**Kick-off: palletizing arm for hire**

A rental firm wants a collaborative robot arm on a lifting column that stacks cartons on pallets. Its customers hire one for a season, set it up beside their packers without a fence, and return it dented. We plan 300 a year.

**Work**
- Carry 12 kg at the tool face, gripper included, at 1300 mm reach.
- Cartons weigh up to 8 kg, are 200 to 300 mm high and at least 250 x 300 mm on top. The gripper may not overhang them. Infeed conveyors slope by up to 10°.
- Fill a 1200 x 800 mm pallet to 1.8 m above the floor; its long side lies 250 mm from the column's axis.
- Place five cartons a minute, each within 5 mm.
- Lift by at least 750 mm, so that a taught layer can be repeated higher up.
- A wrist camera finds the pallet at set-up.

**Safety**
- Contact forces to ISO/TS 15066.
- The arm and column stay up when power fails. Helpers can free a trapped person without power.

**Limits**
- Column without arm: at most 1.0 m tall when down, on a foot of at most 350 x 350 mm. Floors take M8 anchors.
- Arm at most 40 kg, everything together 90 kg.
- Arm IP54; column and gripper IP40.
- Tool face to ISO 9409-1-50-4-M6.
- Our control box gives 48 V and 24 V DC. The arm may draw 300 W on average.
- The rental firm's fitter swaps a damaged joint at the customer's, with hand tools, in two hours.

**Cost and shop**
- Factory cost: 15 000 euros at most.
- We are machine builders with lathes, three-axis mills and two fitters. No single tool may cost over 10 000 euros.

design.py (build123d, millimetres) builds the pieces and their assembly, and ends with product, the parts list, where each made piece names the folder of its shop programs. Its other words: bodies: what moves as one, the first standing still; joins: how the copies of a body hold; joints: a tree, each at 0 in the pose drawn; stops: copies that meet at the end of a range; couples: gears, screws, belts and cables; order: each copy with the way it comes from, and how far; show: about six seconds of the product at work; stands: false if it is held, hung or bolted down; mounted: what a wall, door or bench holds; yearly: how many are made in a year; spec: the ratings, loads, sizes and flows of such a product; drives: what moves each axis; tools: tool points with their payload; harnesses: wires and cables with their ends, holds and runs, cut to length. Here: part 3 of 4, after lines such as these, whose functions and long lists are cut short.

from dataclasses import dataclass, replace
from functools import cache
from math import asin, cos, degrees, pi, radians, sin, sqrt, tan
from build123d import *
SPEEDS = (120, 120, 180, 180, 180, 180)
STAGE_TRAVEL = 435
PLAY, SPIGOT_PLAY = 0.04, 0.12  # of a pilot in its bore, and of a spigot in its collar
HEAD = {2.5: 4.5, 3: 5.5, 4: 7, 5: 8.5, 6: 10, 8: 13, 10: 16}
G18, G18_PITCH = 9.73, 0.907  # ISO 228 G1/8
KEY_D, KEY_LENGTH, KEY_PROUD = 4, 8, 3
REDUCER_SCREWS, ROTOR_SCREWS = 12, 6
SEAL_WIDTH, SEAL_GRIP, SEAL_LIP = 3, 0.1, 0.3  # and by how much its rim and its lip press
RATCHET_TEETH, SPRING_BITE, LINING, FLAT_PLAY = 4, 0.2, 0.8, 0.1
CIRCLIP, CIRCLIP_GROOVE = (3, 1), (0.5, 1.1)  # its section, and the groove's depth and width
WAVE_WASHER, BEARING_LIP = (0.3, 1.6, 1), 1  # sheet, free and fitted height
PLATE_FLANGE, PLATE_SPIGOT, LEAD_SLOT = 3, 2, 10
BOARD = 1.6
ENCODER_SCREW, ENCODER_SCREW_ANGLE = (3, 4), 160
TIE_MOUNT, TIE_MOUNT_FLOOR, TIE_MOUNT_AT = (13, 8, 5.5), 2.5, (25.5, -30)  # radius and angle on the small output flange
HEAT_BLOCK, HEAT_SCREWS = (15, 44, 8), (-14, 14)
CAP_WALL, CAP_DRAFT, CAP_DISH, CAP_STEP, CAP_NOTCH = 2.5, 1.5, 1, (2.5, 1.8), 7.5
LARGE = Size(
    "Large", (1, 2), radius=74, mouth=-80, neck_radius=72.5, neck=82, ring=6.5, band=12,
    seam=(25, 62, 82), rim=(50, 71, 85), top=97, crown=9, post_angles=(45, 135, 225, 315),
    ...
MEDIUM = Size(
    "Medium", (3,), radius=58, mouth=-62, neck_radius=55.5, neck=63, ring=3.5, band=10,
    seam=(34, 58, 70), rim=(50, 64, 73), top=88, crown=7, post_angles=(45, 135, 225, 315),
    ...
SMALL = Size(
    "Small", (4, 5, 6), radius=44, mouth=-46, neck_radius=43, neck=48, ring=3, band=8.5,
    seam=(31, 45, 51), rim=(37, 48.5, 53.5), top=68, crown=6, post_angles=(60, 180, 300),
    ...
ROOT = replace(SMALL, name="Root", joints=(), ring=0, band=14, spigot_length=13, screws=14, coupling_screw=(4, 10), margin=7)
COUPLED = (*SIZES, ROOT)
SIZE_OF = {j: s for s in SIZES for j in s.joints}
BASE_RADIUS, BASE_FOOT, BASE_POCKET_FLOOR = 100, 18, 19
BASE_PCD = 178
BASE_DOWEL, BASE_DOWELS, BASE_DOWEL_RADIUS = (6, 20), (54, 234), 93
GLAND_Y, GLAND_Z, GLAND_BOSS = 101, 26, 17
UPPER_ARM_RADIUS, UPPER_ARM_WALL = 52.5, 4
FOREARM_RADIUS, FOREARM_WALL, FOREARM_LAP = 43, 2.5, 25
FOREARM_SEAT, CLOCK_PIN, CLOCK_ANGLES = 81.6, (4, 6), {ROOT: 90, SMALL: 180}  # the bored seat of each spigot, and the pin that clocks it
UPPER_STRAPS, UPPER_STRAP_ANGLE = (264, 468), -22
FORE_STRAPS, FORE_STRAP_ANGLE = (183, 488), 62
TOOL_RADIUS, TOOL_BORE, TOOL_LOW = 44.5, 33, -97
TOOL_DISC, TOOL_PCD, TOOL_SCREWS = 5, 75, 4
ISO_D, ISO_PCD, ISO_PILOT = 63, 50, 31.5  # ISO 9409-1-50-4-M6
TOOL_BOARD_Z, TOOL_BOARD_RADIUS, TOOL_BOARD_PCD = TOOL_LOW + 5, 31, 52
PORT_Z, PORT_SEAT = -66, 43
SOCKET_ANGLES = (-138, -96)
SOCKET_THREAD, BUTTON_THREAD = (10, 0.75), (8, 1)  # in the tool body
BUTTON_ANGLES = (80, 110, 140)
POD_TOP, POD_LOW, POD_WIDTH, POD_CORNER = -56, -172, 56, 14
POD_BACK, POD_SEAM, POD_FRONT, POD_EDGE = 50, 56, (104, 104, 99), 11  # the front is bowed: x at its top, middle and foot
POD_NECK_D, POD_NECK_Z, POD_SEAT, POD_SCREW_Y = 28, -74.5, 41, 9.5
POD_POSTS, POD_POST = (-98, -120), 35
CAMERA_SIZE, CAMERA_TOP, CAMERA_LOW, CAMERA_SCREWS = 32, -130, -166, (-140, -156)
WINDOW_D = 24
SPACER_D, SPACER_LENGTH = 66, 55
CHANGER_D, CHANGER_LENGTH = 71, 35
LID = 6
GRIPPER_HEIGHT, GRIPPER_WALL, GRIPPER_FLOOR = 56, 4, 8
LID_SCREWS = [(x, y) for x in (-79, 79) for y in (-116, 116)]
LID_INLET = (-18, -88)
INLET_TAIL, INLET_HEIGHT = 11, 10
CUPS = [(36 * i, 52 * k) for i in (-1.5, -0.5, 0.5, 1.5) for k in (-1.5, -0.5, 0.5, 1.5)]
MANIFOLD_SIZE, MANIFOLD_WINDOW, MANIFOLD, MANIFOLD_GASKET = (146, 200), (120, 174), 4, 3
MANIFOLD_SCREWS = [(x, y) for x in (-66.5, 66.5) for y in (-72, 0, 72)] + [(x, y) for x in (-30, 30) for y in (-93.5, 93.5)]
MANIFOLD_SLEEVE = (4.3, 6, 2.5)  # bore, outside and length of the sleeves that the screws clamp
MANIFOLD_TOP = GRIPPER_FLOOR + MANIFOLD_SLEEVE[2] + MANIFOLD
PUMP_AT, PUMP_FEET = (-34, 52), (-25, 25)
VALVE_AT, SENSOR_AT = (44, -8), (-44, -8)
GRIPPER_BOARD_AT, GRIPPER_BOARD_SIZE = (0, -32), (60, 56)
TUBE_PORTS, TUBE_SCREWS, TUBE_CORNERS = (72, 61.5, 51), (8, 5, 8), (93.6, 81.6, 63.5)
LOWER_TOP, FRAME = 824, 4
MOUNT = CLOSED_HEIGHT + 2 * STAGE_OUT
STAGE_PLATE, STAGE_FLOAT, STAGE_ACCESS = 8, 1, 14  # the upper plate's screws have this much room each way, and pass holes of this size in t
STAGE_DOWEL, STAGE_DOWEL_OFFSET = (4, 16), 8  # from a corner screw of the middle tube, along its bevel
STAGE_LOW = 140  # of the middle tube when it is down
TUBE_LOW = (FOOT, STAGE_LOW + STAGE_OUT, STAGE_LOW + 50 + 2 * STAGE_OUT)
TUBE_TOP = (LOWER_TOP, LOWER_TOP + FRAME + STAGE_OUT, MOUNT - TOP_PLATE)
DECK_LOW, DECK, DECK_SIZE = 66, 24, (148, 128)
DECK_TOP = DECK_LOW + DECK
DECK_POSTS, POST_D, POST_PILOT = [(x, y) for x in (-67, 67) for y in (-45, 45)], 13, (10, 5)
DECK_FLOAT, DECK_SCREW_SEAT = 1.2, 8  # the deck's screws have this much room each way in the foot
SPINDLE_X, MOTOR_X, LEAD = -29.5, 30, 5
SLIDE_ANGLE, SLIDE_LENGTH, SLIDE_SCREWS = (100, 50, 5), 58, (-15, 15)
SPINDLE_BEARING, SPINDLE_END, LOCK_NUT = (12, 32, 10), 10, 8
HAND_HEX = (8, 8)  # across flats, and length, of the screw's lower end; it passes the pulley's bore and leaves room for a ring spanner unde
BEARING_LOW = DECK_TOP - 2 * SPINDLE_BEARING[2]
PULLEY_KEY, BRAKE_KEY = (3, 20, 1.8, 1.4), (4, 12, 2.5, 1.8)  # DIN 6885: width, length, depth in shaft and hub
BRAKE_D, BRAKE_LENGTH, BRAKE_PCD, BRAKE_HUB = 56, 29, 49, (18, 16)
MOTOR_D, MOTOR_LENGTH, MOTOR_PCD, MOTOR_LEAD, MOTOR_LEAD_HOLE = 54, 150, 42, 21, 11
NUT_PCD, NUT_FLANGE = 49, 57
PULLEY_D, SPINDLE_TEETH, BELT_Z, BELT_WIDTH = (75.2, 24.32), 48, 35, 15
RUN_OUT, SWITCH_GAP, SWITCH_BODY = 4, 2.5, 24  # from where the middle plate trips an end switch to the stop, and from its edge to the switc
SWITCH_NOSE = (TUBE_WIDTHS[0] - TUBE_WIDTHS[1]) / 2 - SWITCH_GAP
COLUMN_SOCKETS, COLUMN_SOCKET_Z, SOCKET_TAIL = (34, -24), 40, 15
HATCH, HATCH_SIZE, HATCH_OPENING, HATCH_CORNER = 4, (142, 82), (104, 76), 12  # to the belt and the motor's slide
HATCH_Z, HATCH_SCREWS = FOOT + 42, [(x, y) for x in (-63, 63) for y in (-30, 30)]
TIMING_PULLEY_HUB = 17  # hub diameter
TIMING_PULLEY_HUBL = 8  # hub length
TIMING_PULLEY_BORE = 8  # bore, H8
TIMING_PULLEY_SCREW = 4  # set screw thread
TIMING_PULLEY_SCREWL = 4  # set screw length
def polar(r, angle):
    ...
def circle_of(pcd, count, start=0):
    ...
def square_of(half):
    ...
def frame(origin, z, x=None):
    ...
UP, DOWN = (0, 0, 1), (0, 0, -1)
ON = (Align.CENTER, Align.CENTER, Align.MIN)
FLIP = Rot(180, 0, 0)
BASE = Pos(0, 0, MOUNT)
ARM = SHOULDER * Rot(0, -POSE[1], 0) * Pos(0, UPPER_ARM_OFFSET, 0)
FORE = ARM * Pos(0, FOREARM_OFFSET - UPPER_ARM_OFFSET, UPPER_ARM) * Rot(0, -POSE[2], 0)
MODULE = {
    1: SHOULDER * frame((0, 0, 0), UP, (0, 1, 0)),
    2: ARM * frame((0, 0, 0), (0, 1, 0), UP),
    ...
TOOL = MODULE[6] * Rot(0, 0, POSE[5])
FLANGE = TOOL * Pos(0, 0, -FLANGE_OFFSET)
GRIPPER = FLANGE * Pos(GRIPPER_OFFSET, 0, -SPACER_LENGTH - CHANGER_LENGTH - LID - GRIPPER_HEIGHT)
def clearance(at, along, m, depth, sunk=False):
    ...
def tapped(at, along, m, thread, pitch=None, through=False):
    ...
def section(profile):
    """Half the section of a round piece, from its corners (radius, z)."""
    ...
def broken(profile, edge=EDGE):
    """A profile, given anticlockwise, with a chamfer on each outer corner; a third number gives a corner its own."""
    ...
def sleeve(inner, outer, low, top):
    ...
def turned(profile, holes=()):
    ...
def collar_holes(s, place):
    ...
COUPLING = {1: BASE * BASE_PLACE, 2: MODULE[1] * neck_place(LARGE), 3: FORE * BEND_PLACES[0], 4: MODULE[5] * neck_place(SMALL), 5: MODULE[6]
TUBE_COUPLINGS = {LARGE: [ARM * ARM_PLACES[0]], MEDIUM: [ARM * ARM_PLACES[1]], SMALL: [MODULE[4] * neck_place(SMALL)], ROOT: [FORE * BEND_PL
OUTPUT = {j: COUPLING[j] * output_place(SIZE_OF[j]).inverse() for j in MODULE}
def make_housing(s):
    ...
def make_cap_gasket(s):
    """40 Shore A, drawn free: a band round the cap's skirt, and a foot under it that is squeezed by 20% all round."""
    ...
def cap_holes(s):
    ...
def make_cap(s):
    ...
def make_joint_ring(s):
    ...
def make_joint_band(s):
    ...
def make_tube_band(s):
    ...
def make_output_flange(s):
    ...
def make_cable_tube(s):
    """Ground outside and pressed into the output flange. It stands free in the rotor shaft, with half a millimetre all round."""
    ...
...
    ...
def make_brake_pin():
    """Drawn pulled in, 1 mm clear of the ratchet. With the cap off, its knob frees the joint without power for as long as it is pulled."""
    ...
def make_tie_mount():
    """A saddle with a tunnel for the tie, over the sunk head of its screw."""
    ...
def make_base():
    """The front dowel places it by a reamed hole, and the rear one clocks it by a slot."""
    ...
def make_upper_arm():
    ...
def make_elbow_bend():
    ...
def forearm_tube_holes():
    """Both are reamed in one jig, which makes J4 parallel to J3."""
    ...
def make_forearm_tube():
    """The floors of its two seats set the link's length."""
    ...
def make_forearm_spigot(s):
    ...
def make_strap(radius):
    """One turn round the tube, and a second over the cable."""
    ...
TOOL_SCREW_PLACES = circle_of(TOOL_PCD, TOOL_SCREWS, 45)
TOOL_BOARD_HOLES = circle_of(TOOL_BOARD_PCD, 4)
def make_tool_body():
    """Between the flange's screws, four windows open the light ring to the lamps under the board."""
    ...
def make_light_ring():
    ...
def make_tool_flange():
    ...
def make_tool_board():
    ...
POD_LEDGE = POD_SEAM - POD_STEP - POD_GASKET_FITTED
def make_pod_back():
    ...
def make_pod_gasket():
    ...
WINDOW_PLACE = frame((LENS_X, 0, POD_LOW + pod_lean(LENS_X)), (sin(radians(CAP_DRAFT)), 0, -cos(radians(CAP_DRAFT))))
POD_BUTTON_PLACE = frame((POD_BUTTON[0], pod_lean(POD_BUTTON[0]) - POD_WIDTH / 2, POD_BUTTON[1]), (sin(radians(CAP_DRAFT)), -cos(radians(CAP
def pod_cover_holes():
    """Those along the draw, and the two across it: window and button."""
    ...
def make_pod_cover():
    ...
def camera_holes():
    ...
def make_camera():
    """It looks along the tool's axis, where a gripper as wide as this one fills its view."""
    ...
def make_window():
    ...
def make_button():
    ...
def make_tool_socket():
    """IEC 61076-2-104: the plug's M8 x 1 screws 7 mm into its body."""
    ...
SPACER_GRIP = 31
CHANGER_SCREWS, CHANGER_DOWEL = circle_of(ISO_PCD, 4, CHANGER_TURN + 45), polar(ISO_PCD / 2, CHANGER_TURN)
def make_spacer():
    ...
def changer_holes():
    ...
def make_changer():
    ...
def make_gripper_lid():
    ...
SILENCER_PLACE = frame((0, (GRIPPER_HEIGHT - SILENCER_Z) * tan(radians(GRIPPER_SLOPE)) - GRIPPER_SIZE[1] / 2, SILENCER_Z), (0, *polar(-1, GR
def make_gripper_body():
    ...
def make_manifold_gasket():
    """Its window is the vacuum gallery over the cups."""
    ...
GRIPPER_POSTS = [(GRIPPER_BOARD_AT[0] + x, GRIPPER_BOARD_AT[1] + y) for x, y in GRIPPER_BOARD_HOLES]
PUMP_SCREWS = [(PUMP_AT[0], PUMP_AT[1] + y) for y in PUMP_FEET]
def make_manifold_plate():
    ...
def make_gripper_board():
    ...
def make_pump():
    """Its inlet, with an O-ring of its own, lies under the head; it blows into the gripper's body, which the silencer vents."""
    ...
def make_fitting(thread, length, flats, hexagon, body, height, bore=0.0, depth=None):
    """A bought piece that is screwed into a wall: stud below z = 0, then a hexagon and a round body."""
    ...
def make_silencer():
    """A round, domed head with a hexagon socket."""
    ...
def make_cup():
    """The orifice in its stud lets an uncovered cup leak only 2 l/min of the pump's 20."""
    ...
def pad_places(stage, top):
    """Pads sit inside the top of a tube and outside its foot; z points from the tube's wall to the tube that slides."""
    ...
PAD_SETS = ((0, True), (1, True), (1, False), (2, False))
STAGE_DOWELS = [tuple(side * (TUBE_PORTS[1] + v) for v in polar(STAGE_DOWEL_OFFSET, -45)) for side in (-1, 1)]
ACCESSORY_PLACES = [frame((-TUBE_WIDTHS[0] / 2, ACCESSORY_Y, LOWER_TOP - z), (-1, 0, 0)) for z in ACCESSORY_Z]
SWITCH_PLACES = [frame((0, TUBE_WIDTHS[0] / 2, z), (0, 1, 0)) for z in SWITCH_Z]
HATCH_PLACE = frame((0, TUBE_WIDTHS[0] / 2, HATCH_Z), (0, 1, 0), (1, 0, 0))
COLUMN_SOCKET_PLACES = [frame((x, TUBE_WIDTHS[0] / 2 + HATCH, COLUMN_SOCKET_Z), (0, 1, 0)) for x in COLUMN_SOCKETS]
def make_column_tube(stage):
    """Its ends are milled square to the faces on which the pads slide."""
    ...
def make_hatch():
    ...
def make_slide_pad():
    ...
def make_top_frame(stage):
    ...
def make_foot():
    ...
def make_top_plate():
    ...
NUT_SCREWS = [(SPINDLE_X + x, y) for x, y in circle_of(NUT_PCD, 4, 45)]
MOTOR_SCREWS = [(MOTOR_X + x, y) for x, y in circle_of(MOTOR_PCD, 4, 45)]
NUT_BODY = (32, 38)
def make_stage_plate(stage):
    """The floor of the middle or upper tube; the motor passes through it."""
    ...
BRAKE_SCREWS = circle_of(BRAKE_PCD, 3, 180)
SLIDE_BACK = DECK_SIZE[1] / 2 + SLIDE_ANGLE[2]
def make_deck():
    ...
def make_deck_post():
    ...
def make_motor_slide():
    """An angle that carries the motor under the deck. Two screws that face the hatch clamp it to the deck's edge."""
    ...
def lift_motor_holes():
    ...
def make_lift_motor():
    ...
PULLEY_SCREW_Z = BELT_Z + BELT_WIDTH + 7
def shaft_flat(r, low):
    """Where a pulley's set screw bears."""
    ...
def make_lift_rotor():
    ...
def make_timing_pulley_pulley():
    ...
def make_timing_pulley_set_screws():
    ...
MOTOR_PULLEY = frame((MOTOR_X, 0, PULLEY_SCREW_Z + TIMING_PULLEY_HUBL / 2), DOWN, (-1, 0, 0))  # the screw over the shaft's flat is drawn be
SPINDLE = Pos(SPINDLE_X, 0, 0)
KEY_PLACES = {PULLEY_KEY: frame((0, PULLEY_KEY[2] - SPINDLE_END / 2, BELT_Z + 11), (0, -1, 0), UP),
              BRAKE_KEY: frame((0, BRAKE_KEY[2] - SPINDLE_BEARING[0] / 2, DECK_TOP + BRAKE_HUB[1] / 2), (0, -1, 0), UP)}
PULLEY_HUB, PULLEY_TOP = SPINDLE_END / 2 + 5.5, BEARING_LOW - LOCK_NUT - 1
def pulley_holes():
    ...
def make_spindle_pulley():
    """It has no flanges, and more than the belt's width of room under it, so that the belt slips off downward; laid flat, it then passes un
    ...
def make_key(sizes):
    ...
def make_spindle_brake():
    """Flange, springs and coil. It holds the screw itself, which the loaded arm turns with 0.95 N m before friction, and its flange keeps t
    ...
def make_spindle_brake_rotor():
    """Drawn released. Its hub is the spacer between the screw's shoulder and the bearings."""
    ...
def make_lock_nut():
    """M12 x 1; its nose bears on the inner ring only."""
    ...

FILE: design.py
def make_belt():
    # Its teeth aren't drawn
    lean = degrees(asin((PULLEY_D[0] - PULLEY_D[1]) / 2 / (MOTOR_X - SPINDLE_X)))
    with BuildPart() as belt:
        with BuildSketch(Plane.XY.offset(BELT_Z)):
            for more, mode in ((2, Mode.ADD), (0, Mode.SUBTRACT)):
                on = lambda k, angle: Vector((SPINDLE_X, MOTOR_X)[k], 0) + Vector(*polar(PULLEY_D[k] / 2 + more, angle))
                with BuildLine():
                    ThreePointArc(on(0, 90 - lean), on(0, 180), on(0, lean - 90))
                    Line(on(0, lean - 90), on(1, lean - 90))
                    ThreePointArc(on(1, lean - 90), on(1, 0), on(1, 90 - lean))
                    Line(on(1, 90 - lean), on(0, 90 - lean))
                make_face(mode=mode)
        extrude(amount=BELT_WIDTH)
    return belt.part


def make_inner_screw():
    """It turns on the deck, drives the lower nut and, by a keyway, the hollow screw; its head ends the travel.
    By the hexagon at its foot a helper winds the column without power, through the belt hatch."""
    end, journal, shoulder, stop, head = SPINDLE_END / 2, SPINDLE_BEARING[0] / 2, DECK_TOP + BRAKE_HUB[1], STAGE_LOW - 10, STAGE_LOW + 34 + STAGE_TRAVEL
    with BuildPart() as screw:
        revolve(section([(0, BELT_Z - 2), (end, BELT_Z - 2), (end, PULLEY_TOP), (journal, PULLEY_TOP), (journal, shoulder), (9, shoulder), (9, stop - 5), (10, stop - 4), (10, stop), (8, stop),
                         (8, head), (10, head), (10, head + 6), (0, head + 6)]), Axis.Z)
        with BuildSketch(Plane.XY.offset(BELT_Z - 2)):
            RegularPolygon(HAND_HEX[0] / 2, 6, major_radius=False)
        extrude(amount=-HAND_HEX[1])
        add([shaft_flat(end, 0), *(place * make_key(key) for key, place in KEY_PLACES.items())], mode=Mode.SUBTRACT)
    return screw.part


def nut_holes(z):
    return [clearance((*p, z), UP, 4, 8) for p in circle_of(NUT_PCD, 4, 45)]


def make_lower_nut():
    """With the thrust bearing of the hollow screw."""
    r = (NUT_BODY[0] - PLAY) / 2
    return turned([(8.03, -10), (r, -10), (r, 0), (NUT_FLANGE / 2, 0), (NUT_FLANGE / 2, 8), (19, 8), (19, 28), (14.03, 28), (14.03, 24.05), (16.5, 24.05), (16.5, 20), (8.03, 20)], nut_holes(0))


def make_hollow_screw():
    head = 74 + STAGE_TRAVEL
    return turned([(8.05, 20), (16, 20), (16, 24), (14, 24), (14, 29), (18, 29), (18, 34), (14, 34), (14, head), (17, head), (17, head + 6), (10.5, head + 6), (10.5, 34), (8.05, 34)])


def make_upper_nut():
    r = (NUT_BODY[1] - PLAY) / 2
    return turned([(14.03, -8), (NUT_FLANGE / 2, -8), (NUT_FLANGE / 2, 0), (r, 0), (r, 32), (14.03, 32)], nut_holes(-8))


# Fasteners

def make_screw(m, length, head="cap"):
    """ISO 4762 (cap), ISO 10642 (sunk) or ISO 4026 (set)."""
    top = m if head == "cap" else 0
    crown = {"cap": [(m / 2, 0), (HEAD[m] / 2, 0), (HEAD[m] / 2, m)], "sunk": [(m / 2, -0.62 * m), (1.12 * m, 0)], "set": [(m / 2, 0)]}[head]
    with BuildPart() as screw:
        revolve(section([(0, -length), (m / 2, -length), *crown, (0, top)]), Axis.Z)
        with BuildSketch(Plane.XY.offset(top)):
            RegularPolygon(m * {"cap": 0.4, "sunk": 0.32, "set": 0.25}[head], 6, major_radius=False)
        extrude(amount=-m / 2, mode=Mode.SUBTRACT)
    return screw.part


def make_pin(d, length):
    return turned(broken(sleeve(0, d / 2, 0, length), 0.4))


def make_sleeve(bore, outside, length):
    return turned(sleeve(bore / 2, outside / 2, 0, length))


def standoff_depth(length):
    return min(length - 0.5, 7)


def make_standoff(length, stud):
    with BuildPart() as post:
        with BuildSketch():
            RegularPolygon(2.75, 6, major_radius=False)
        extrude(amount=length)
        with Locations((0, 0, -stud)):
            Cylinder(1.5, stud, align=ON)
        with Locations((0, 0, length)):
            Hole(1.5, standoff_depth(length))
    return post.part


def make_thin_nut():
    with BuildPart() as nut:
        with BuildSketch():
            RegularPolygon(6.5, 6, major_radius=False)
            Circle(4, mode=Mode.SUBTRACT)
        extrude(amount=4)
    return nut.part


# Placing

def each(s, places=MODULE):
    return [places[j] for j in s.joints]


def couplings(s):
    return each(s, COUPLING) + TUBE_COUPLINGS[s]

def spots(points, z, turn=Location()):
    return [Pos(*p, z) * turn for p in points]


def heads(holes):
    return [frame(h.at, -Vector(h.along)) for h in holes]


def outward(r, angle, z):
    return frame((*polar(r, angle), z), (*polar(1, angle), 0))


def on(places, piece, within=(Location(),)):
    return [place * spot * piece for place in places for spot in within]


UPPER_STRAP_PLACES = [ARM * Pos(0, 0, z) * Rot(0, 0, UPPER_STRAP_ANGLE) for z in UPPER_STRAPS]
FORE_STRAP_PLACES = [FORE * Pos(0, 0, z) * Rot(0, 0, FORE_STRAP_ANGLE) for z in FORE_STRAPS]
GLAND_PLACE = BASE * frame((0, GLAND_Y, GLAND_Z), (0, 1, 0))
LID_INLET_PLACE = GRIPPER * Pos(*LID_INLET, GRIPPER_HEIGHT + LID)
SOCKET_PLACES = [TOOL * outward(PORT_SEAT, a, PORT_Z) for a in SOCKET_ANGLES]
BUTTON_PLACES = [*(TOOL * outward(PORT_SEAT, a, PORT_Z) for a in BUTTON_ANGLES), TOOL * POD_BUTTON_PLACE]
LIFT_MOTOR = Pos(MOTOR_X, 0, DECK_LOW)
SLIDE_SCREW_PLACES = [frame((MOTOR_X + x, SLIDE_BACK, DECK_LOW + DECK / 2), (0, 1, 0)) for x in SLIDE_SCREWS]
SPINDLE_BEARINGS = [Pos(SPINDLE_X, 0, BEARING_LOW + k * SPINDLE_BEARING[2]) for k in (0, 1)]
HEAT_PLACES = [MODULE[j] * Pos(s.heat, 0, s.plate_top) for j, s in SIZE_OF.items() if s.heat]
TIE_MOUNT_PLACE = TOOL * Rot(0, 0, TIE_MOUNT_AT[1]) * Pos(TIE_MOUNT_AT[0], 0, SMALL.flange_end) * FLIP
ACROSS = Rot(0, 90, 0)

if __name__ == "__main__":
    assembly = Compound(children=[
        Location() * make_foot(),  # Foot-1
        Location() * make_column_tube(0),  # Lower tube-1
        Location() * make_column_tube(1),  # Middle tube-1
        Location() * make_column_tube(2),  # Upper tube-1
        *on([p for k, top in PAD_SETS for p in pad_places(k, top)], make_slide_pad()),  # Slide pad
        Pos(0, 0, TUBE_TOP[0]) * make_top_frame(0),  # Lower frame-1
        Pos(0, 0, TUBE_TOP[1]) * make_top_frame(1),  # Middle frame-1
        *on([p for k in (0, 1) for p in spots(square_of(TUBE_PORTS[k]), TUBE_TOP[k] + FRAME)], make_screw(3, 10, "sunk")),  # Frame screw
        *on(ACCESSORY_PLACES, make_screw(5, 5, "set")),  # Blanking screw
        *on(spots(square_of(TUBE_PORTS[0]), 0, FLIP), make_screw(8, 30, "sunk")),  # Foot screw
        Pos(0, 0, TUBE_LOW[1] - STAGE_PLATE) * make_stage_plate(1),  # Middle plate-1
        Pos(0, 0, TUBE_LOW[2] - STAGE_PLATE) * make_stage_plate(2),  # Upper plate-1
        *on(spots(square_of(TUBE_PORTS[1]), TUBE_LOW[1] - STAGE_PLATE, FLIP), make_screw(5, 20)),  # Middle plate screw
        *on(spots(STAGE_DOWELS, TUBE_LOW[1] - STAGE_PLATE), make_pin(*STAGE_DOWEL)),  # Middle plate dowel
        *on(spots(square_of(TUBE_PORTS[2]), TUBE_LOW[2] - STAGE_PLATE, FLIP), make_screw(8, 25)),  # Upper plate screw
        Pos(0, 0, TUBE_TOP[2]) * make_top_plate(),  # Top plate-1
        *on(spots(square_of(TUBE_PORTS[2]), MOUNT - 11), make_screw(8, 30)),  # Top plate screw
        *on(spots(DECK_POSTS, 0), make_deck_post()),  # Deck post
        *on(spots(DECK_POSTS, DECK_SCREW_SEAT, FLIP), make_sleeve(6.4, 12, 1.6)),  # Deck washer
        *on(spots(DECK_POSTS, DECK_SCREW_SEAT - 1.6, FLIP), make_screw(6, 80)),  # Deck screw
        Pos(0, 0, DECK_LOW) * make_deck(),  # Deck-1
        LIFT_MOTOR * make_lift_motor(),  # Lift motor-1
        LIFT_MOTOR * make_lift_rotor(),  # Lift rotor-1
        Pos(MOTOR_X, SLIDE_BACK, DECK_LOW - SLIDE_ANGLE[2]) * Rot(0, 0, 180) * make_motor_slide(),  # Motor slide-1
        LIFT_MOTOR * Pos(MOTOR_LEAD, 0, -SLIDE_ANGLE[2]) * FLIP * make_cable_bush(MOTOR_LEAD_HOLE),  # Motor lead bush-1
        *on(SLIDE_SCREW_PLACES, make_sleeve(5.3, 10, 1)),  # Slide washer
        *on(SLIDE_SCREW_PLACES, make_screw(5, 16), [Pos(0, 0, 1)]),  # Slide screw
        *on(spots(MOTOR_SCREWS, DECK_LOW - SLIDE_ANGLE[2], FLIP), make_screw(4, 12, "sunk")),  # Lift motor screw
        SPINDLE * make_spindle_pulley(),  # Spindle pulley-1
        SPINDLE * KEY_PLACES[PULLEY_KEY] * make_key(PULLEY_KEY),  # Spindle key-1
        SPINDLE * KEY_PLACES[BRAKE_KEY] * make_key(BRAKE_KEY),  # Brake key-1
        SPINDLE * make_spindle_brake(),  # Spindle brake-1
        SPINDLE * make_spindle_brake_rotor(),  # Spindle brake rotor-1
        *on([SPINDLE], make_screw(3, 35), spots(BRAKE_SCREWS, DECK_TOP + BRAKE_LENGTH)),  # Spindle brake screw
        Pos(SPINDLE_X, 0, BEARING_LOW - LOCK_NUT) * make_lock_nut(),  # Spindle lock nut-1
        MOTOR_PULLEY * make_timing_pulley_pulley(),  # Motor pulley-1
        MOTOR_PULLEY * make_timing_pulley_set_screws(),  # Motor pulley screws-1
        frame((SPINDLE_X, PULLEY_HUB, PULLEY_SCREW_Z), (0, 1, 0)) * make_screw(4, 6, "set"),  # Pulley screw-1
        Location() * make_belt(),  # Belt-1
        *on(SPINDLE_BEARINGS, make_bearing_ring(SPINDLE_BEARING, False, 0.32)),  # Spindle bearing inner ring
        *on(SPINDLE_BEARINGS, make_bearing_ring(SPINDLE_BEARING, True, 0.32)),  # Spindle bearing outer ring
        SPINDLE * make_inner_screw(),  # Inner ball screw-1
        Pos(SPINDLE_X, 0, TUBE_LOW[1]) * make_lower_nut(),  # Lower ball nut-1
        Pos(SPINDLE_X, 0, TUBE_LOW[1]) * make_hollow_screw(),  # Hollow ball screw-1
        Pos(SPINDLE_X, 0, TUBE_LOW[2] - STAGE_PLATE) * make_upper_nut(),  # Upper ball nut-1
        *on(spots(NUT_SCREWS, TUBE_LOW[1] + 8) + spots(NUT_SCREWS, TUBE_LOW[2] - STAGE_PLATE - 8, FLIP), make_screw(4, 16)),  # Ball nut screw
        *on(SWITCH_PLACES, make_fitting(8, SWITCH_NOSE, 13, 4, 7.5, SWITCH_BODY)),  # End switch
        HATCH_PLACE * make_hatch(),  # Belt hatch-1
        *on([HATCH_PLACE], make_screw(4, 10, "sunk"), spots(HATCH_SCREWS, HATCH)),  # Hatch screw
        COLUMN_SOCKET_PLACES[0] * make_fitting(16, SOCKET_TAIL, 19, 4, 12, 14),  # Servo inlet-1
        COLUMN_SOCKET_PLACES[1] * make_fitting(16, SOCKET_TAIL, 19, 4, 12, 14),  # Brake inlet-1
        BASE * make_base(),  # Base-1
        *on([BASE], make_pin(*BASE_DOWEL), spots([polar(BASE_DOWEL_RADIUS, a) for a in BASE_DOWELS], -10)),  # Base dowel
        *on([BASE], make_sleeve(10.5, 20, 2), spots(circle_of(BASE_PCD, 4, 45), BASE_POCKET_FLOOR)),  # Base washer
        *on([BASE], make_screw(10, 35), spots(circle_of(BASE_PCD, 4, 45), BASE_POCKET_FLOOR + 2)),  # Base bolt
        GLAND_PLACE * make_fitting(20, 9, 24, 18, 22, 28, 13),  # Base gland-1
        *on(each(LARGE), make_housing(LARGE)),  # Large housing
        *on(each(LARGE), make_cap_gasket(LARGE)),  # Large cap gasket
        *on(each(LARGE), make_cap(LARGE)),  # Large cap
        *on(each(LARGE, COUPLING), make_joint_ring(LARGE)),  # Large joint ring
        *on(each(LARGE, COUPLING), make_joint_band(LARGE)),  # Large joint band
        *on(TUBE_COUPLINGS[LARGE], make_tube_band(LARGE)),  # Large tube band
        *on(couplings(LARGE), make_screw(*LARGE.coupling_screw, "sunk"), heads(collar_holes(LARGE, Location()))),  # Large coupling screw
        *on(each(LARGE), make_reducer(LARGE)),  # Large reducer
        *on(each(LARGE, OUTPUT), make_reducer_output(LARGE)),  # Large reducer output
        *on(each(LARGE), make_wave_generator(LARGE)),  # Large wave generator
        *on(each(LARGE), make_screw(LARGE.screw, LARGE.reducer_screw), spots(circle_of(LARGE.gear_pcd, REDUCER_SCREWS, 15), LARGE.seat - LARGE.gear_flange, FLIP)),  # Large reducer screw
        *on(each(LARGE), make_seal(LARGE)),  # Large seal
        *on(each(LARGE, OUTPUT), make_output_flange(LARGE)),  # Large output flange
        *on(each(LARGE, OUTPUT), make_screw(LARGE.screw, LARGE.output_screw), spots(circle_of(LARGE.output_pcd, REDUCER_SCREWS, 15), LARGE.flange_end + LARGE.screw + 0.5, FLIP)),  # Large output screw
        *on(each(LARGE, OUTPUT), make_cable_tube(LARGE)),  # Large cable tube
        *on(each(LARGE), make_stator(LARGE)),  # Large stator
        *on(each(LARGE), make_rotor(LARGE)),  # Large rotor
        *on(each(LARGE), make_rotor_shaft(LARGE)),  # Large rotor shaft
        *on(each(LARGE), make_screw(*LARGE.input_screw), spots(circle_of(LARGE.input_pcd, ROTOR_SCREWS), rotor_screw_seat(LARGE))),  # Large rotor screw
        *on(each(LARGE), make_ratchet(LARGE), [Pos(0, 0, LARGE.ratchet_low)]),  # Large ratchet
        *on(each(LARGE), make_lining(LARGE), [Pos(0, 0, LARGE.ratchet_low - LINING), Pos(0, 0, LARGE.ratchet_top)]),  # Large friction washer
        *on(each(LARGE), make_ratchet_spring(LARGE)),  # Large disc spring
        *on(each(LARGE), make_circlip(LARGE)),  # Large circlip
        *on(each(LARGE), make_rear_bearing_ring(LARGE, False), [Pos(0, 0, LARGE.plate_low)]),  # Large bearing inner ring
        *on(each(LARGE), make_rear_bearing_ring(LARGE, True), [Pos(0, 0, LARGE.plate_low)]),  # Large bearing outer ring
        *on(each(LARGE), make_wave_washer(LARGE)),  # Large wave washer
        *on(each(LARGE), make_motor_plate(LARGE)),  # Large motor plate
        *on(each(LARGE), make_standoff(LARGE.board - LARGE.plate_top, 8), spots(LARGE.posts, LARGE.plate_top)),  # Large standoff
        *on(each(LARGE), make_encoder(LARGE, False)),  # Large motor encoder ring
        *on(each(LARGE), make_drive_board(LARGE), [Pos(0, 0, LARGE.board)]),  # Large drive board
        *on(each(LARGE), make_encoder(LARGE, True)),  # Large output encoder ring
        *on(each(LARGE), make_mouth_bush(LARGE)),  # Large cable bush
        *on(each(LARGE), make_cable_bridge(LARGE)),  # Large cable bridge
        *on(each(LARGE), make_standoff(LARGE.post, 5), spots(LARGE.posts, LARGE.board + BOARD)),  # Large cap post
        *on(each(MEDIUM), make_housing(MEDIUM)),  # Medium housing
        *on(each(MEDIUM), make_cap_gasket(MEDIUM)),  # Medium cap gasket
        *on(each(MEDIUM), make_cap(MEDIUM)),  # Medium cap
        *on(each(MEDIUM, COUPLING), make_joint_ring(MEDIUM)),  # Medium joint ring
        *on(each(MEDIUM, COUPLING), make_joint_band(MEDIUM)),  # Medium joint band
        *on(TUBE_COUPLINGS[MEDIUM], make_tube_band(MEDIUM)),  # Medium tube band
        *on(couplings(MEDIUM), make_screw(*MEDIUM.coupling_screw, "sunk"), heads(collar_holes(MEDIUM, Location()))),  # Medium coupling screw
        *on(each(MEDIUM), make_reducer(MEDIUM)),  # Medium reducer
        *on(each(MEDIUM, OUTPUT), make_reducer_output(MEDIUM)),  # Medium reducer output
        *on(each(MEDIUM), make_wave_generator(MEDIUM)),  # Medium wave generator
        *on(each(MEDIUM), make_screw(MEDIUM.screw, MEDIUM.reducer_screw), spots(circle_of(MEDIUM.gear_pcd, REDUCER_SCREWS, 15), MEDIUM.seat - MEDIUM.gear_flange, FLIP)),  # Medium reducer screw
        *on(each(MEDIUM), make_seal(MEDIUM)),  # Medium seal
        *on(each(MEDIUM, OUTPUT), make_output_flange(MEDIUM)),  # Medium output flange
        *on(each(MEDIUM, OUTPUT), make_screw(MEDIUM.screw, MEDIUM.output_screw), spots(circle_of(MEDIUM.output_pcd, REDUCER_SCREWS, 15), MEDIUM.flange_end + MEDIUM.screw + 0.5, FLIP)),  # Medium output screw
        *on(each(MEDIUM, OUTPUT), make_cable_tube(MEDIUM)),  # Medium cable tube
        *on(each(MEDIUM), make_stator(MEDIUM)),  # Medium stator
        *on(each(MEDIUM), make_rotor(MEDIUM)),  # Medium rotor
        *on(each(MEDIUM), make_rotor_shaft(MEDIUM)),  # Medium rotor shaft
        *on(each(MEDIUM), make_screw(*MEDIUM.input_screw), spots(circle_of(MEDIUM.input_pcd, ROTOR_SCREWS), rotor_screw_seat(MEDIUM))),  # Medium rotor screw
        *on(each(MEDIUM), make_ratchet(MEDIUM), [Pos(0, 0, MEDIUM.ratchet_low)]),  # Medium ratchet
        *on(each(MEDIUM), make_lining(MEDIUM), [Pos(0, 0, MEDIUM.ratchet_low - LINING), Pos(0, 0, MEDIUM.ratchet_top)]),  # Medium friction washer
        *on(each(MEDIUM), make_ratchet_spring(MEDIUM)),  # Medium disc spring
        *on(each(MEDIUM), make_circlip(MEDIUM)),  # Medium circlip
        *on(each(MEDIUM), make_rear_bearing_ring(MEDIUM, False), [Pos(0, 0, MEDIUM.plate_low)]),  # Medium bearing inner ring
        *on(each(MEDIUM), make_rear_bearing_ring(MEDIUM, True), [Pos(0, 0, MEDIUM.plate_low)]),  # Medium bearing outer ring
        *on(each(MEDIUM), make_wave_washer(MEDIUM)),  # Medium wave washer
        *on(each(MEDIUM), make_motor_plate(MEDIUM)),  # Medium motor plate
        *on(each(MEDIUM), make_standoff(MEDIUM.board - MEDIUM.plate_top, 8), spots(MEDIUM.posts, MEDIUM.plate_top)),  # Medium standoff
        *on(each(MEDIUM), make_encoder(MEDIUM, False)),  # Medium motor encoder ring
        *on(each(MEDIUM), make_drive_board(MEDIUM), [Pos(0, 0, MEDIUM.board)]),  # Medium drive board
        *on(each(MEDIUM), make_encoder(MEDIUM, True)),  # Medium output encoder ring
        *on(each(MEDIUM), make_mouth_bush(MEDIUM)),  # Medium cable bush
        *on(each(MEDIUM), make_cable_bridge(MEDIUM)),  # Medium cable bridge
        *on(each(MEDIUM), make_standoff(MEDIUM.post, 5), spots(MEDIUM.posts, MEDIUM.board + BOARD)),  # Medium cap post
        *on(each(SMALL), make_housing(SMALL)),  # Small housing
        *on(each(SMALL), make_cap_gasket(SMALL)),  # Small cap gasket
        *on(each(SMALL), make_cap(SMALL)),  # Small cap
        *on(each(SMALL, COUPLING), make_joint_ring(SMALL)),  # Small joint ring
        *on(each(SMALL, COUPLING)[:2], make_joint_band(SMALL)),  # Small joint band
        *on(TUBE_COUPLINGS[SMALL], make_tube_band(SMALL)),  # Small tube band
        *on(couplings(SMALL), make_screw(*SMALL.coupling_screw, "sunk"), heads(collar_holes(SMALL, Location()))),  # Small coupling screw
        *on(each(SMALL), make_reducer(SMALL)),  # Small reducer
        *on(each(SMALL, OUTPUT), make_reducer_output(SMALL)),  # Small reducer output
        *on(each(SMALL), make_wave_generator(SMALL)),  # Small wave generator
        *on(each(SMALL), make_screw(SMALL.screw, SMALL.reducer_screw), spots(circle_of(SMALL.gear_pcd, REDUCER_SCREWS, 15), SMALL.seat - SMALL.gear_flange, FLIP)),  # Small reducer screw
        *on(each(SMALL), make_seal(SMALL)),  # Small seal
        *on(each(SMALL, OUTPUT), make_output_flange(SMALL)),  # Small output flange
        *on(each(SMALL, OUTPUT), make_screw(SMALL.screw, SMALL.output_screw), spots(circle_of(SMALL.output_pcd, REDUCER_SCREWS, 15), SMALL.flange_end + SMALL.screw + 0.5, FLIP)),  # Small output screw
        *on(each(SMALL, OUTPUT), make_cable_tube(SMALL)),  # Small cable tube
        *on(each(SMALL), make_stator(SMALL)),  # Small stator
        *on(each(SMALL), make_rotor(SMALL)),  # Small rotor
        *on(each(SMALL), make_rotor_shaft(SMALL)),  # Small rotor shaft
        *on(each(SMALL), make_screw(*SMALL.input_screw), spots(circle_of(SMALL.input_pcd, ROTOR_SCREWS), rotor_screw_seat(SMALL))),  # Small rotor screw
        *on(each(SMALL), make_ratchet(SMALL), [Pos(0, 0, SMALL.ratchet_low)]),  # Small ratchet
        *on(each(SMALL), make_lining(SMALL), [Pos(0, 0, SMALL.ratchet_low - LINING), Pos(0, 0, SMALL.ratchet_top)]),  # Small friction washer
        *on(each(SMALL), make_ratchet_spring(SMALL)),  # Small disc spring
        *on(each(SMALL), make_circlip(SMALL)),  # Small circlip
        *on(each(SMALL), make_rear_bearing_ring(SMALL, False), [Pos(0, 0, SMALL.plate_low)]),  # Small bearing inner ring
        *on(each(SMALL), make_rear_bearing_ring(SMALL, True), [Pos(0, 0, SMALL.plate_low)]),  # Small bearing outer ring
        *on(each(SMALL), make_wave_washer(SMALL)),  # Small wave washer
        *on(each(SMALL), make_motor_plate(SMALL)),  # Small motor plate
        *on(each(SMALL), make_standoff(SMALL.board - SMALL.plate_top, 8), spots(SMALL.posts, SMALL.plate_top)),  # Small standoff
        *on(each(SMALL), make_encoder(SMALL, False)),  # Small motor encoder ring
        *on(each(SMALL), make_drive_board(SMALL), [Pos(0, 0, SMALL.board)]),  # Small drive board
        *on(each(SMALL), make_encoder(SMALL, True)),  # Small output encoder ring
        *on(each(SMALL), make_mouth_bush(SMALL)),  # Small cable bush
        *on(each(SMALL), make_cable_bridge(SMALL)),  # Small cable bridge
        *on(each(SMALL), make_standoff(SMALL.post, 5), spots(SMALL.posts, SMALL.board + BOARD)),  # Small cap post
        *on([MODULE[j] * Pos(*s.brake, s.plate_top) for j, s in SIZE_OF.items()], make_solenoid()),  # Brake solenoid
        *on([MODULE[j] * Pos(*s.brake, s.plate_top) for j, s in SIZE_OF.items()], make_brake_pin()),  # Brake pin
        *on([MODULE[j] * p for j, s in SIZE_OF.items() for p in heads(cap_holes(s))], make_screw(3, 8)),  # Cap screw
        *on([p * outward(s.spigot + KEY_PROUD - KEY_LENGTH, 0, -s.margin) for s in COUPLED for p in couplings(s)], make_pin(KEY_D, KEY_LENGTH)),  # Key pin
        *on([MODULE[j] * encoder_screw_place(s, output) for j, s in SIZE_OF.items() for output in (False, True)], make_screw(*ENCODER_SCREW, "set")),  # Encoder screw
        *on(HEAT_PLACES, make_heat_block()),  # Heat block
        *on(HEAT_PLACES, make_screw(3, 12, "sunk"), heads(heat_block_holes())),  # Heat block screw
        *on(HEAT_PLACES, make_gap_pad(), [Pos(0, 0, HEAT_BLOCK[2])]),  # Thermal pad
        ARM * make_upper_arm(),  # Upper arm-1
        FORE * make_elbow_bend(),  # Elbow bend-1
        FORE * make_forearm_tube(),  # Forearm tube-1
        *on(TUBE_COUPLINGS[SMALL], make_forearm_spigot(SMALL)),  # Forearm spigot
        *on(TUBE_COUPLINGS[ROOT], make_forearm_spigot(ROOT)),  # Root spigot
        *on(TUBE_COUPLINGS[ROOT], make_tube_band(ROOT)),  # Root tube band
        *on(TUBE_COUPLINGS[ROOT], make_screw(*ROOT.coupling_screw, "sunk"), heads(collar_holes(ROOT, Location()))),  # Root coupling screw
        *on([FORE], make_pin(*CLOCK_PIN), [head * FLIP for head in heads(forearm_tube_holes())]),  # Forearm pin
        *on(UPPER_STRAP_PLACES, make_strap(UPPER_ARM_RADIUS)),  # Upper arm strap
        *on(FORE_STRAP_PLACES, make_strap(FOREARM_RADIUS)),  # Forearm strap
        TIE_MOUNT_PLACE * make_tie_mount(),  # Tie mount-1
        TIE_MOUNT_PLACE * Pos(0, 0, TIE_MOUNT_FLOOR) * make_screw(3, 6, "sunk"),  # Tie mount screw-1
        TOOL * make_tool_body(),  # Tool body-1
        COUPLING[6] * make_joint_band(SMALL),  # Tool band-1
        TOOL * make_light_ring(),  # Light ring-1
        TOOL * make_tool_flange(),  # Tool flange-1
        *on([TOOL], make_screw(4, 12, "sunk"), spots(TOOL_SCREW_PLACES, TOOL_LOW - TOOL_DISC, FLIP)),  # Tool flange screw
        TOOL * Pos(0, 0, TOOL_BOARD_Z) * make_tool_board(),  # Tool board-1
        *on([TOOL * p for p in spots(TOOL_BOARD_HOLES, TOOL_BOARD_Z - 5)] + [GRIPPER * p for p in spots(GRIPPER_POSTS, MANIFOLD_TOP)], make_standoff(5, 5)),  # Board standoff
        *on([TOOL * p for p in spots(TOOL_BOARD_HOLES, TOOL_BOARD_Z + BOARD)] + [GRIPPER * p for p in spots(GRIPPER_POSTS, MANIFOLD_TOP + 5 + BOARD)], make_screw(3, 5)),  # Board screw
        *on(SOCKET_PLACES, make_tool_socket()),  # Tool socket
        *on(BUTTON_PLACES, make_button()),  # Button
        TOOL * POD_BUTTON_PLACE * Pos(0, 0, -CAP_WALL - 4) * make_thin_nut(),  # Button nut-1
        TOOL * make_pod_back(),  # Pod back-1
        *on([TOOL * Pos(POD_SEAM, y, POD_NECK_Z) * ACROSS for y in (-POD_SCREW_Y, POD_SCREW_Y)], make_screw(4, 25)),  # Pod screw
        *on([TOOL * Pos(POD_SEAM, 0, z) * ACROSS for z in POD_POSTS], make_standoff(POD_POST, 5)),  # Pod post
        TOOL * make_camera(),  # Camera-1
        *on([TOOL * Pos(POD_BACK, 0, z) * ACROSS * FLIP for z in CAMERA_SCREWS], make_screw(3, 10)),  # Camera screw
        TOOL * frame((POD_LEDGE, 0, (POD_TOP + POD_LOW) / 2), (1, 0, 0), (0, 1, 0)) * make_pod_gasket(),  # Pod gasket-1
        TOOL * make_pod_cover(),  # Pod cover-1
        TOOL * WINDOW_PLACE * make_window(),  # Camera window-1
        *on([TOOL], make_screw(3, 8), heads(pod_cover_holes()[0])),  # Pod cover screw
        FLANGE * make_spacer(),  # Tool spacer-1
        FLANGE * Pos(ISO_PCD / 2, 0, -7) * make_pin(6, 12),  # Spacer dowel-1
        *on([FLANGE], make_screw(6, 40), spots(circle_of(ISO_PCD, 4, 45), -SPACER_GRIP, FLIP)),  # Spacer screw
        FLANGE * Pos(0, 0, -SPACER_LENGTH) * make_changer(),  # Quick changer-1
        *on([FLANGE], make_screw(6, 20), spots(CHANGER_SCREWS, -SPACER_LENGTH - 10, FLIP)),  # Changer screw
        *on([FLANGE], make_pin(6, 12), [Pos(*CHANGER_DOWEL, -SPACER_LENGTH - 5), Pos(ISO_PCD / 2, 0, -SPACER_LENGTH - CHANGER_LENGTH - LID)]),  # Changer dowel
        GRIPPER * Pos(0, 0, GRIPPER_HEIGHT) * make_gripper_lid(),  # Gripper lid-1
        *on([FLANGE], make_screw(6, 16), spots(circle_of(ISO_PCD, 4, 45), -SPACER_LENGTH - CHANGER_LENGTH - LID, FLIP)),  # Hanger screw
        *on([GRIPPER], make_screw(5, 16, "sunk"), spots(LID_SCREWS, GRIPPER_HEIGHT + LID)),  # Lid screw
        LID_INLET_PLACE * make_fitting(8, INLET_TAIL, 13, 4, 7.5, INLET_HEIGHT),  # Gripper inlet-1
        GRIPPER * make_gripper_body(),  # Gripper body-1
        GRIPPER * SILENCER_PLACE * make_silencer(),  # Silencer-1

        *on([GRIPPER], make_cup(), spots(CUPS, 0)),  # Suction cup
        GRIPPER * Pos(0, 0, GRIPPER_FLOOR) * make_manifold_gasket(),  # Manifold gasket-1
        *on([GRIPPER], make_sleeve(*MANIFOLD_SLEEVE), spots(MANIFOLD_SCREWS, GRIPPER_FLOOR)),  # Manifold sleeve
        GRIPPER * Pos(0, 0, MANIFOLD_TOP - MANIFOLD) * make_manifold_plate(),  # Manifold plate-1
        *on([GRIPPER], make_screw(4, 12), spots(MANIFOLD_SCREWS, MANIFOLD_TOP)),  # Manifold screw
        GRIPPER * Pos(*PUMP_AT, MANIFOLD_TOP) * make_pump(),  # Vacuum pump-1
        *on([GRIPPER], make_screw(4, 10), spots(PUMP_SCREWS, MANIFOLD_TOP + 5)),  # Pump screw
        GRIPPER * Pos(*VALVE_AT, MANIFOLD_TOP) * make_fitting(G18, 5, 19, 5, 18, 30, 3, 12),  # Release valve-1
        GRIPPER * Pos(*SENSOR_AT, MANIFOLD_TOP) * make_fitting(G18, 5, 14, 5, 13, 30, 2, 8),  # Vacuum sensor-1
        GRIPPER * Pos(*GRIPPER_BOARD_AT, MANIFOLD_TOP + 5) * make_gripper_board(),  # Gripper board-1
    ])


# The product: pieces

def at(place, *point):
    return [round(v, 3) for v in (place * Pos(*point)).position] if point else at(place, 0, 0, 0)


def way(place, *vector):
    return [round(v, 6) for v in (place * Pos(*(vector or UP))).position - place.position]


def copies(name, first, last=None):
    return [f"{name}-{k}" for k in (range(first, last + 1) if last else range(1, first + 1))]


def of(j, name, count=1):
    """Joint j's copies of a piece of its size."""
    s = SIZE_OF[j]
    k = s.joints.index(j)
    return copies(f"{s.name} {name}", k * count + 1, (k + 1) * count)


def one(j, name):
    return of(j, name)[0]


def key_pin(s, k):
    return f"Key pin-{sum(len(couplings(t)) for t in COUPLED[:COUPLED.index(s)]) + k + 1}"


def coupling_screws(s, k):
    return copies(f"{s.name} coupling screw", k * s.screws + 1, (k + 1) * s.screws)


def cooling(j):
    """Joint j's heat block, its screws and its pad."""
    return [[f"Heat block-{j}"], copies("Heat block screw", 2 * j - 1, 2 * j), [f"Thermal pad-{j}"]] if SIZE_OF[j].heat else []


def threads(holes):
    return [{"male": False, "d": h.tap, "pitch": h.pitch, "from": list(h.at), "to": list(Vector(h.at) + Vector(h.along) * h.thread)} for h in holes]


def stud(d, pitch, length):
    return [{"male": True, "d": d, "pitch": pitch, "from": [0, 0, 0], "to": [0, 0, -length]}]


def set_screw_threads(male):
    z, bore = TIMING_PULLEY_HUBL / 2, TIMING_PULLEY_BORE / 2
    end = bore + TIMING_PULLEY_SCREWL if male else TIMING_PULLEY_HUB / 2
    return [{"male": male, "d": TIMING_PULLEY_SCREW, "pitch": 0.7, "from": [x * bore, y * bore, z], "to": [x * end, y * end, z]} for x, y in ((1, 0), (0, 1))]


def made(name, material, finish, folder=None):
    return {name: {"folder": folder or name.lower().replace(" ", "_"), "material": material, "finish": finish}}


def bought(name, sold_as, material=None, finish=None, grams=None, **more):
    return {name: {"bought": sold_as, **({"material": material, "finish": finish, "grams": round(grams, 1)} if material else {}), **more}}


def standoff(name, length, thread):
    return bought(name, f"male-female hexagon standoff M3 x {length:g} + {thread}, 5.5 across flats, brass", "brass", "nickel", 0.2 * length,
                  threads=stud(3, 0.5, thread) + threads([tapped((0, 0, length), DOWN, 3, standoff_depth(length))]))


CASTING, BAR, EXTRUSION, STEEL = "aluminium A356", "aluminium 6061-T6", "aluminium 6063-T6", "mild steel S235"  # castings are heat-treated to T6 before machining; no step says so
GRAPHITE, GRAPHITE_PLASTIC, GREY, SILVER, PALE_PLASTIC = "#565456 paint", "#4f4e51 plastic", "#7b7d7f paint", "#b9babd paint", "#bfc0c3 plastic"


def joint_pieces(s):
    n = s.name + " "
    # Reducer, motor, seal, disc spring and friction washers are made to order: the reducer has a smaller flange than the stock unit, and the motor is wound for the joint's speed.
    kind = "light" if s is SMALL else "light high-torque"
    reducer = f"strain wave reducer, {kind} hollow unit {s.gear} with crossed roller bearing, {s.ratio} to 1, {s.average} N m average, {s.limit} N m peak, bore {s.input_bore}, flange {s.gear_d}"
    motor = f"frameless torque motor {s.stator[0]} x {s.stator[2]}, bore {s.rotor_bore}, {s.motor_torque} N m, 48 V {s.amps} A, {SPEEDS[s.joints[0] - 1] * s.turns // 6} rpm"
    bearing = "thin section ball bearing {} x {} x {}".format(*s.bearing)
    disc = "magnetic encoder ring {}, bore {{}}, two axial nonius tracks, {} master pairs of {} mm poles, absolute 18 bit, on a hub".format(*s.encoder)
    d, (clutch, flats) = s.bearing[0], s.clutch
    return (made(n + "housing", CASTING, GRAPHITE) | made(n + "cap gasket", "rubber EPDM", PALE_PLASTIC) | made(n + "cap", "PC-ABS", GRAPHITE_PLASTIC)
            | made(n + "joint ring", BAR, "polished aluminium") | made(n + "joint band", "rubber NBR", "#2b2b2d plastic" if s is LARGE else GRAPHITE_PLASTIC)
            | made(n + "tube band", "rubber NBR", "#626264 plastic") | made(n + "output flange", "aluminium 7075-T6", "anodised aluminium") | made(n + "cable tube", BAR, "aluminium")
            | made(n + "rotor shaft", "alloy steel 42CrMo4", "steel") | made(n + "ratchet", "steel C45", "blackened steel") | made(n + "motor plate", BAR, "aluminium")
            | made(n + "drive board", "FR4", "green") | made(n + "cable bridge", "PA6", "black plastic")
            | bought(n + "coupling screw", "ISO10642 M{}x{}".format(*s.coupling_screw)) | bought(n + "reducer screw", f"ISO4762 M{s.screw}x{s.reducer_screw}")
            | bought(n + "output screw", f"ISO4762 M{s.screw}x{s.output_screw}") | bought(n + "rotor screw", "ISO4762 M{}x{}".format(*s.input_screw))
            | bought(n + "reducer", reducer, "alloy steel", "grey steel", 0.7 * s.grams[0])
            | bought(n + "reducer output", reducer, "bearing steel", "bright steel", 0.23 * s.grams[0], threads=threads(reducer_output_holes(s)))
            | bought(n + "wave generator", reducer, "alloy steel", "bright steel", 0.07 * s.grams[0], threads=threads(wave_generator_holes(s)))
            | bought(n + "seal", f"rotary lip seal {2 * s.spigot} x {2 * s.mouth_radius:g} x {SEAL_WIDTH}, NBR", "rubber NBR", "black rubber", s.spigot / 10)
            | bought(n + "stator", motor, "laminated silicon steel and copper, potted", "copper", s.grams[1])
            | bought(n + "rotor", motor, "steel ring with neodymium magnets", "nickel", s.grams[2])
            | bought(n + "disc spring", "disc spring {} x {bore} x {}, free height {}, at {} high {} N".format(*s.spring, bore=clutch + 0.4), "spring steel", "steel", 6 * s.spring[1], flexible=True)
            | bought(n + "circlip", "flat wire circlip {} x {} for shaft {}, groove {:g}".format(*CIRCLIP, clutch, 2 * circlip_groove(s)[0]), "spring steel", "blackened steel", d / 12, flexible=True)
            | bought(n + "bearing inner ring", bearing, "bearing steel", "bright steel", d * s.bearing[2] / 20)
            | bought(n + "bearing outer ring", bearing, "bearing steel", "bright steel", d * s.bearing[2] / 16)
            | bought(n + "friction washer", f"friction washer {s.spring[0] + 1} x {LINING}, hexagon bore {flats + FLAT_PLAY:g}, lining bonded on steel, friction 0.35", "steel", "brown", d / 8)
            | bought(n + "wave washer", "wave spring washer {} x {} x {}, free height {}, fitted {}, {} waves, {} N".format(*s.wave_washer, *WAVE_WASHER, *s.waves), "spring steel", "steel", d * s.bearing[2] / 300, flexible=True)
            | bought(n + "cable bush", f"push-in cable bushing for a {s.tube[0] - 2 * s.tube[1]:g} mm bore, round lip, nylon", "PA6", "white plastic", d / 40)
            | bought(n + "motor encoder ring", disc.format(d), "steel", "black", (s.encoder[0] ** 2 - d ** 2) / 32, threads=threads([encoder_hole(s, False)]))
            | bought(n + "output encoder ring", disc.format(s.tube[0]), "steel", "black", (s.encoder[0] ** 2 - s.tube[0] ** 2) / 32, threads=threads([encoder_hole(s, True)]))
            | standoff(n + "standoff", s.board - s.plate_top, 8) | standoff(n + "cap post", s.post, 5))


SOLENOID = "tubular brake solenoid 24 V 2 W, pulled in with 48 V, 12 x 18, stroke 3, spring-applied hardened pin with hand release knob"
LIFT_SERVO = "brushless servo motor 48 V 280 W, 0.9 N m, 3000 rpm, with driver, encoder and 1 N m spring brake"
SMALL_PULLEY = "timing pulley HTD 5M, 16 teeth, 15 mm belt, bore 8"
SPINDLE_BRAKE = "spring-applied holding brake 2 N m, 24 V 11 W, bore 12 with keyway, 56 x 29"
THRUST_BEARING = "angular contact ball bearing 7201 B, 12 x 32 x 10, sealed, matched back to back"
KEY = "parallel key DIN6885 A {0} x {0} x {1}, steel C45"
BALL_SCREW = f"telescopic ball screw 16 x 5 in 28 x 5, with both nuts, stroke 870, {HAND_HEX[0]} mm hexagon on its lower end"
# Screws and standoffs go in with medium thread locker, but those on plastic with a nylon patch, and those into the vacuum gallery with sealant.
STANDARD = {
    "Frame screw": "ISO10642 M3x10", "Blanking screw": "ISO4026 M5x5", "Foot screw": "ISO10642 M8x30", "Middle plate screw": "ISO4762 M5x20", "Upper plate screw": "ISO4762 M8x25",
    "Top plate screw": "ISO4762 M8x30", "Deck screw": "ISO4762 M6x80", "Lift motor screw": "ISO10642 M4x12", "Pulley screw": "ISO4026 M4x6", "Ball nut screw": "ISO4762 M4x16",
    "Deck washer": "ISO7089 M6", "Slide washer": "ISO7089 M5", "Slide screw": "ISO4762 M5x16", "Spindle brake screw": "ISO4762 M3x35", "Base dowel": "ISO2338 {}x{}".format(*BASE_DOWEL), "Base washer": "ISO7089 M10",
    "Base bolt": "ISO4762 M10x35", "Cap screw": "ISO4762 M3x8", "Key pin": f"ISO2338 {KEY_D}x{KEY_LENGTH}", "Tool flange screw": "ISO10642 M4x12", "Board screw": "ISO4762 M3x5",
    "Button nut": "ISO4035 M8x1", "Pod screw": "ISO4762 M4x25", "Camera screw": "ISO4762 M3x10", "Pod cover screw": "ISO4762 M3x8", "Spacer dowel": "ISO2338 6x12",
    "Spacer screw": "ISO4762 M6x40", "Changer screw": "ISO4762 M6x20", "Hanger screw": "ISO4762 M6x16", "Lid screw": "ISO10642 M5x16", "Manifold screw": "ISO4762 M4x12", "Pump screw": "ISO4762 M4x10",
    "Hatch screw": "ISO10642 M4x10", "Encoder screw": "ISO4026 M{}x{}".format(*ENCODER_SCREW), "Heat block screw": "ISO10642 M3x12", "Forearm pin": "ISO2338 {}x{}".format(*CLOCK_PIN),
    "Changer dowel": "ISO2338 6x12", "Tie mount screw": "ISO10642 M3x6", "Middle plate dowel": "ISO2338 {}x{}".format(*STAGE_DOWEL),
}
pieces = (
    made("Foot", STEEL, "dark grey paint") | made("Lower tube", EXTRUSION, "anodised aluminium") | made("Middle tube", EXTRUSION, "anodised aluminium")
    | made("Upper tube", EXTRUSION, "anodised aluminium") | made("Slide pad", "acetal (POM)", "white plastic") | made("Lower frame", "acetal (POM)", "black plastic")
    | made("Middle frame", "acetal (POM)", "black plastic") | made("Middle plate", STEEL, "zinc steel") | made("Upper plate", STEEL, "zinc steel")
    | made("Top plate", BAR, "anodised aluminium") | made("Deck post", BAR, "aluminium") | made("Deck", BAR, "aluminium") | made("Motor slide", EXTRUSION, "aluminium")
    | made("Belt hatch", BAR, "anodised aluminium")
    | bought("Spindle key", KEY.format(*PULLEY_KEY), "steel C45", "bright steel", 1.4) | bought("Brake key", KEY.format(*BRAKE_KEY), "steel C45", "bright steel", 1.4)
    | bought("Spindle brake", SPINDLE_BRAKE, "steel", "zinc steel", 380) | bought("Spindle brake rotor", SPINDLE_BRAKE, "steel", "black", 35)
    | bought("Spindle bearing inner ring", THRUST_BEARING, "bearing steel", "bright steel", 11) | bought("Spindle bearing outer ring", THRUST_BEARING, "bearing steel", "bright steel", 25)
    | bought("Spindle lock nut", "bearing lock nut M12 x 1, 19 across flats, self-locking", "steel", "blackened steel", 12, threads=threads([tapped((0, 0, 0), UP, 12, LOCK_NUT, 1)]))
    | bought("Motor lead bush", f"push-in cable bushing for an {MOTOR_LEAD_HOLE} mm bore, round lip, nylon", "PA6", "white plastic", 0.4)
    | bought("Lift motor", LIFT_SERVO, "steel", "black paint", 1350, threads=threads(lift_motor_holes())) | bought("Lift rotor", LIFT_SERVO, "steel", "bright steel", 350)
    | bought("Spindle pulley", "timing pulley HTD 5M, 48 teeth, 15 mm belt, bore 10, keyway", "aluminium", "aluminium", 220, threads=threads(pulley_holes()))
    | bought("Motor pulley", SMALL_PULLEY, "aluminium 6061", "aluminium", 23.8, threads=set_screw_threads(False))
    | bought("Motor pulley screws", SMALL_PULLEY, "steel 45H", "black steel", 0.64, threads=set_screw_threads(True))
    | bought("Belt", "timing belt HTD 290-5M-15", "rubber CR", "black rubber", 14)
    | bought("Inner ball screw", BALL_SCREW, "hardened steel", "bright steel", 800, threads=[{"male": True, "d": 12, "pitch": 1, "from": [0, 0, PULLEY_TOP], "to": [0, 0, BEARING_LOW + 1.5]}])
    | bought("Lower ball nut", BALL_SCREW, "hardened steel", "steel", 280)
    | bought("Hollow ball screw", BALL_SCREW, "hardened steel", "bright steel", 930) | bought("Upper ball nut", BALL_SCREW, "hardened steel", "steel", 240)
    | bought("End switch", "inductive proximity switch M8 x 1, 24 V, two-wire, senses steel only, range 4 mm, with M8 plug and lock nut", "stainless steel", "steel", 8, threads=stud(8, 1, SWITCH_NOSE))
    | bought("Servo inlet", "circular panel connector M12 T, 4 pins, male, front mount, 63 V 12 A", "brass", "nickel", 22, threads=stud(16, 1.5, SOCKET_TAIL))
    | bought("Brake inlet", "circular panel connector M12 A, 4 pins, male, front mount, 250 V 4 A", "brass", "nickel", 22, threads=stud(16, 1.5, SOCKET_TAIL))
    | made("Base", CASTING, SILVER) | bought("Base gland", "cable gland M20 x 1.5, cable 7 to 13 mm, IP68", "PA6", "black plastic", 12, threads=stud(20, 1.5, 9))
    | joint_pieces(LARGE) | joint_pieces(MEDIUM) | joint_pieces(SMALL)
    | bought("Brake solenoid", SOLENOID, "steel", "zinc steel", 12, threads=stud(8, 1, PLATE_FLANGE + PLATE_SPIGOT)) | bought("Brake pin", SOLENOID, "hardened steel", "bright steel", 3)
    | made("Upper arm", CASTING, GRAPHITE) | made("Elbow bend", CASTING, GREY) | made("Forearm tube", BAR, GRAPHITE) | made("Forearm spigot", BAR, "aluminium")
    | made("Root spigot", BAR, "aluminium") | made("Root tube band", "rubber NBR", "#626264 plastic") | bought("Root coupling screw", "ISO10642 M{}x{}".format(*ROOT.coupling_screw))
    | made("Heat block", BAR, "aluminium") | bought("Thermal pad", "thermal gap pad {} x {} x 5, soft silicone, 5 W/mK, adhesive on one side".format(*HEAT_BLOCK), "silicone", "grey rubber", 9)
    | bought("Upper arm strap", "hook-and-loop cable strap 25 x 500", "fabric", "black fabric", 9) | bought("Forearm strap", "hook-and-loop cable strap 25 x 400", "fabric", "black fabric", 7)
    | made("Tool body", BAR, "anodised aluminium") | made("Tool band", "rubber NBR", PALE_PLASTIC, "small_joint_band") | made("Light ring", "PC", "#d5ddd8 plastic")
    | made("Tool flange", BAR, "anodised aluminium") | made("Tool board", "FR4", "green") | standoff("Board standoff", 5, 5)
    | bought("Tie mount", "screw-on cable tie mount {} x {} x {}, for M3 and ties to 3 mm, nylon".format(*TIE_MOUNT), "PA6", "white plastic", 0.4)
    | bought("Tool socket", "circular panel socket M8, flush, M{} x {} front mount, 30 V 1.5 A, the first with 8 pins and the second with 5".format(*SOCKET_THREAD), "brass", "black", 5, threads=stud(*SOCKET_THREAD, 11))
    | bought("Button", "sealed push button M8 x 1, momentary, 24 V 0.1 A", "stainless steel", "steel", 4, threads=stud(*BUTTON_THREAD, 11))
    | made("Pod back", BAR, "anodised aluminium") | made("Pod cover", "PC-ABS", PALE_PLASTIC) | standoff("Pod post", POD_POST, 5)
    | made("Pod gasket", "foam", "black rubber")  # closed-cell EPDM
    | bought("Camera", "camera module, 5 megapixels, autofocus from 100 mm, with ring lamp and GMSL2 serializer for 15 m of coax, 5 V 2 W", "aluminium", "black", 45, threads=threads(camera_holes()))
    | bought("Camera window", f"glass disc {WINDOW_D} x 2", "glass", "clear", 2.3)
    | made("Tool spacer", BAR, "aluminium") | bought("Quick changer", "tool quick changer ISO 9409-1-50-4-M6, 20 kg, locked", "aluminium", "#8b8d92 paint", 210, threads=threads(changer_holes()))
    | made("Gripper lid", BAR, "black anodised aluminium") | made("Gripper body", CASTING, SILVER) | made("Manifold gasket", "rubber NBR", "black rubber")
    | made("Manifold plate", BAR, "aluminium") | made("Gripper board", "FR4", "green")
    | bought("Manifold sleeve", "spacer sleeve {} x {} x {}".format(*MANIFOLD_SLEEVE), "stainless steel", "steel", 0.3)
    | bought("Gripper inlet", "circular panel connector M8 A, 4 pins, male, M8 x 1 front mount, 30 V 4 A", "brass", "nickel", 8, threads=stud(8, 1, INLET_TAIL))
    | bought("Silencer", "sintered silencer G1/8, round head", "sintered stainless steel", "steel", 7, threads=stud(G18, G18_PITCH, 6))
    | bought("Suction cup", "bellows suction cup 30 mm, 1.5 folds, silicone, G1/8 male with 0.5 mm flow restrictor and filter screen, 24 N", "brass", "#3b6fb5 plastic", 16, threads=stud(G18, G18_PITCH, -7.5))
    | bought("Vacuum pump", "diaphragm vacuum pump 24 V 45 W, 60 kPa, 20 l/min, manifold mount, with non-return valve", "aluminium", "black", 380)
    | bought("Release valve", "solenoid vent valve 24 V 2 W, G1/8, normally shut", "brass", "black", 50, threads=stud(G18, G18_PITCH, 5))
    | bought("Vacuum sensor", "vacuum sensor 0 to -100 kPa, G1/8, 5 V", "stainless steel", "steel", 22, threads=stud(G18, G18_PITCH, 5))
    | {name: {"bought": size} for name, size in STANDARD.items()})


# The product: bodies, joins and joints

LINKS = ("carriage", "shoulder", "upper arm", "forearm", "wrist 1", "wrist 2", "tool end")
AXES = {j: f"J{j}" for j in MODULE}
PADS = [copies("Slide pad", 8 * k + 1, 8 * k + 8) for k in range(len(PAD_SETS))]
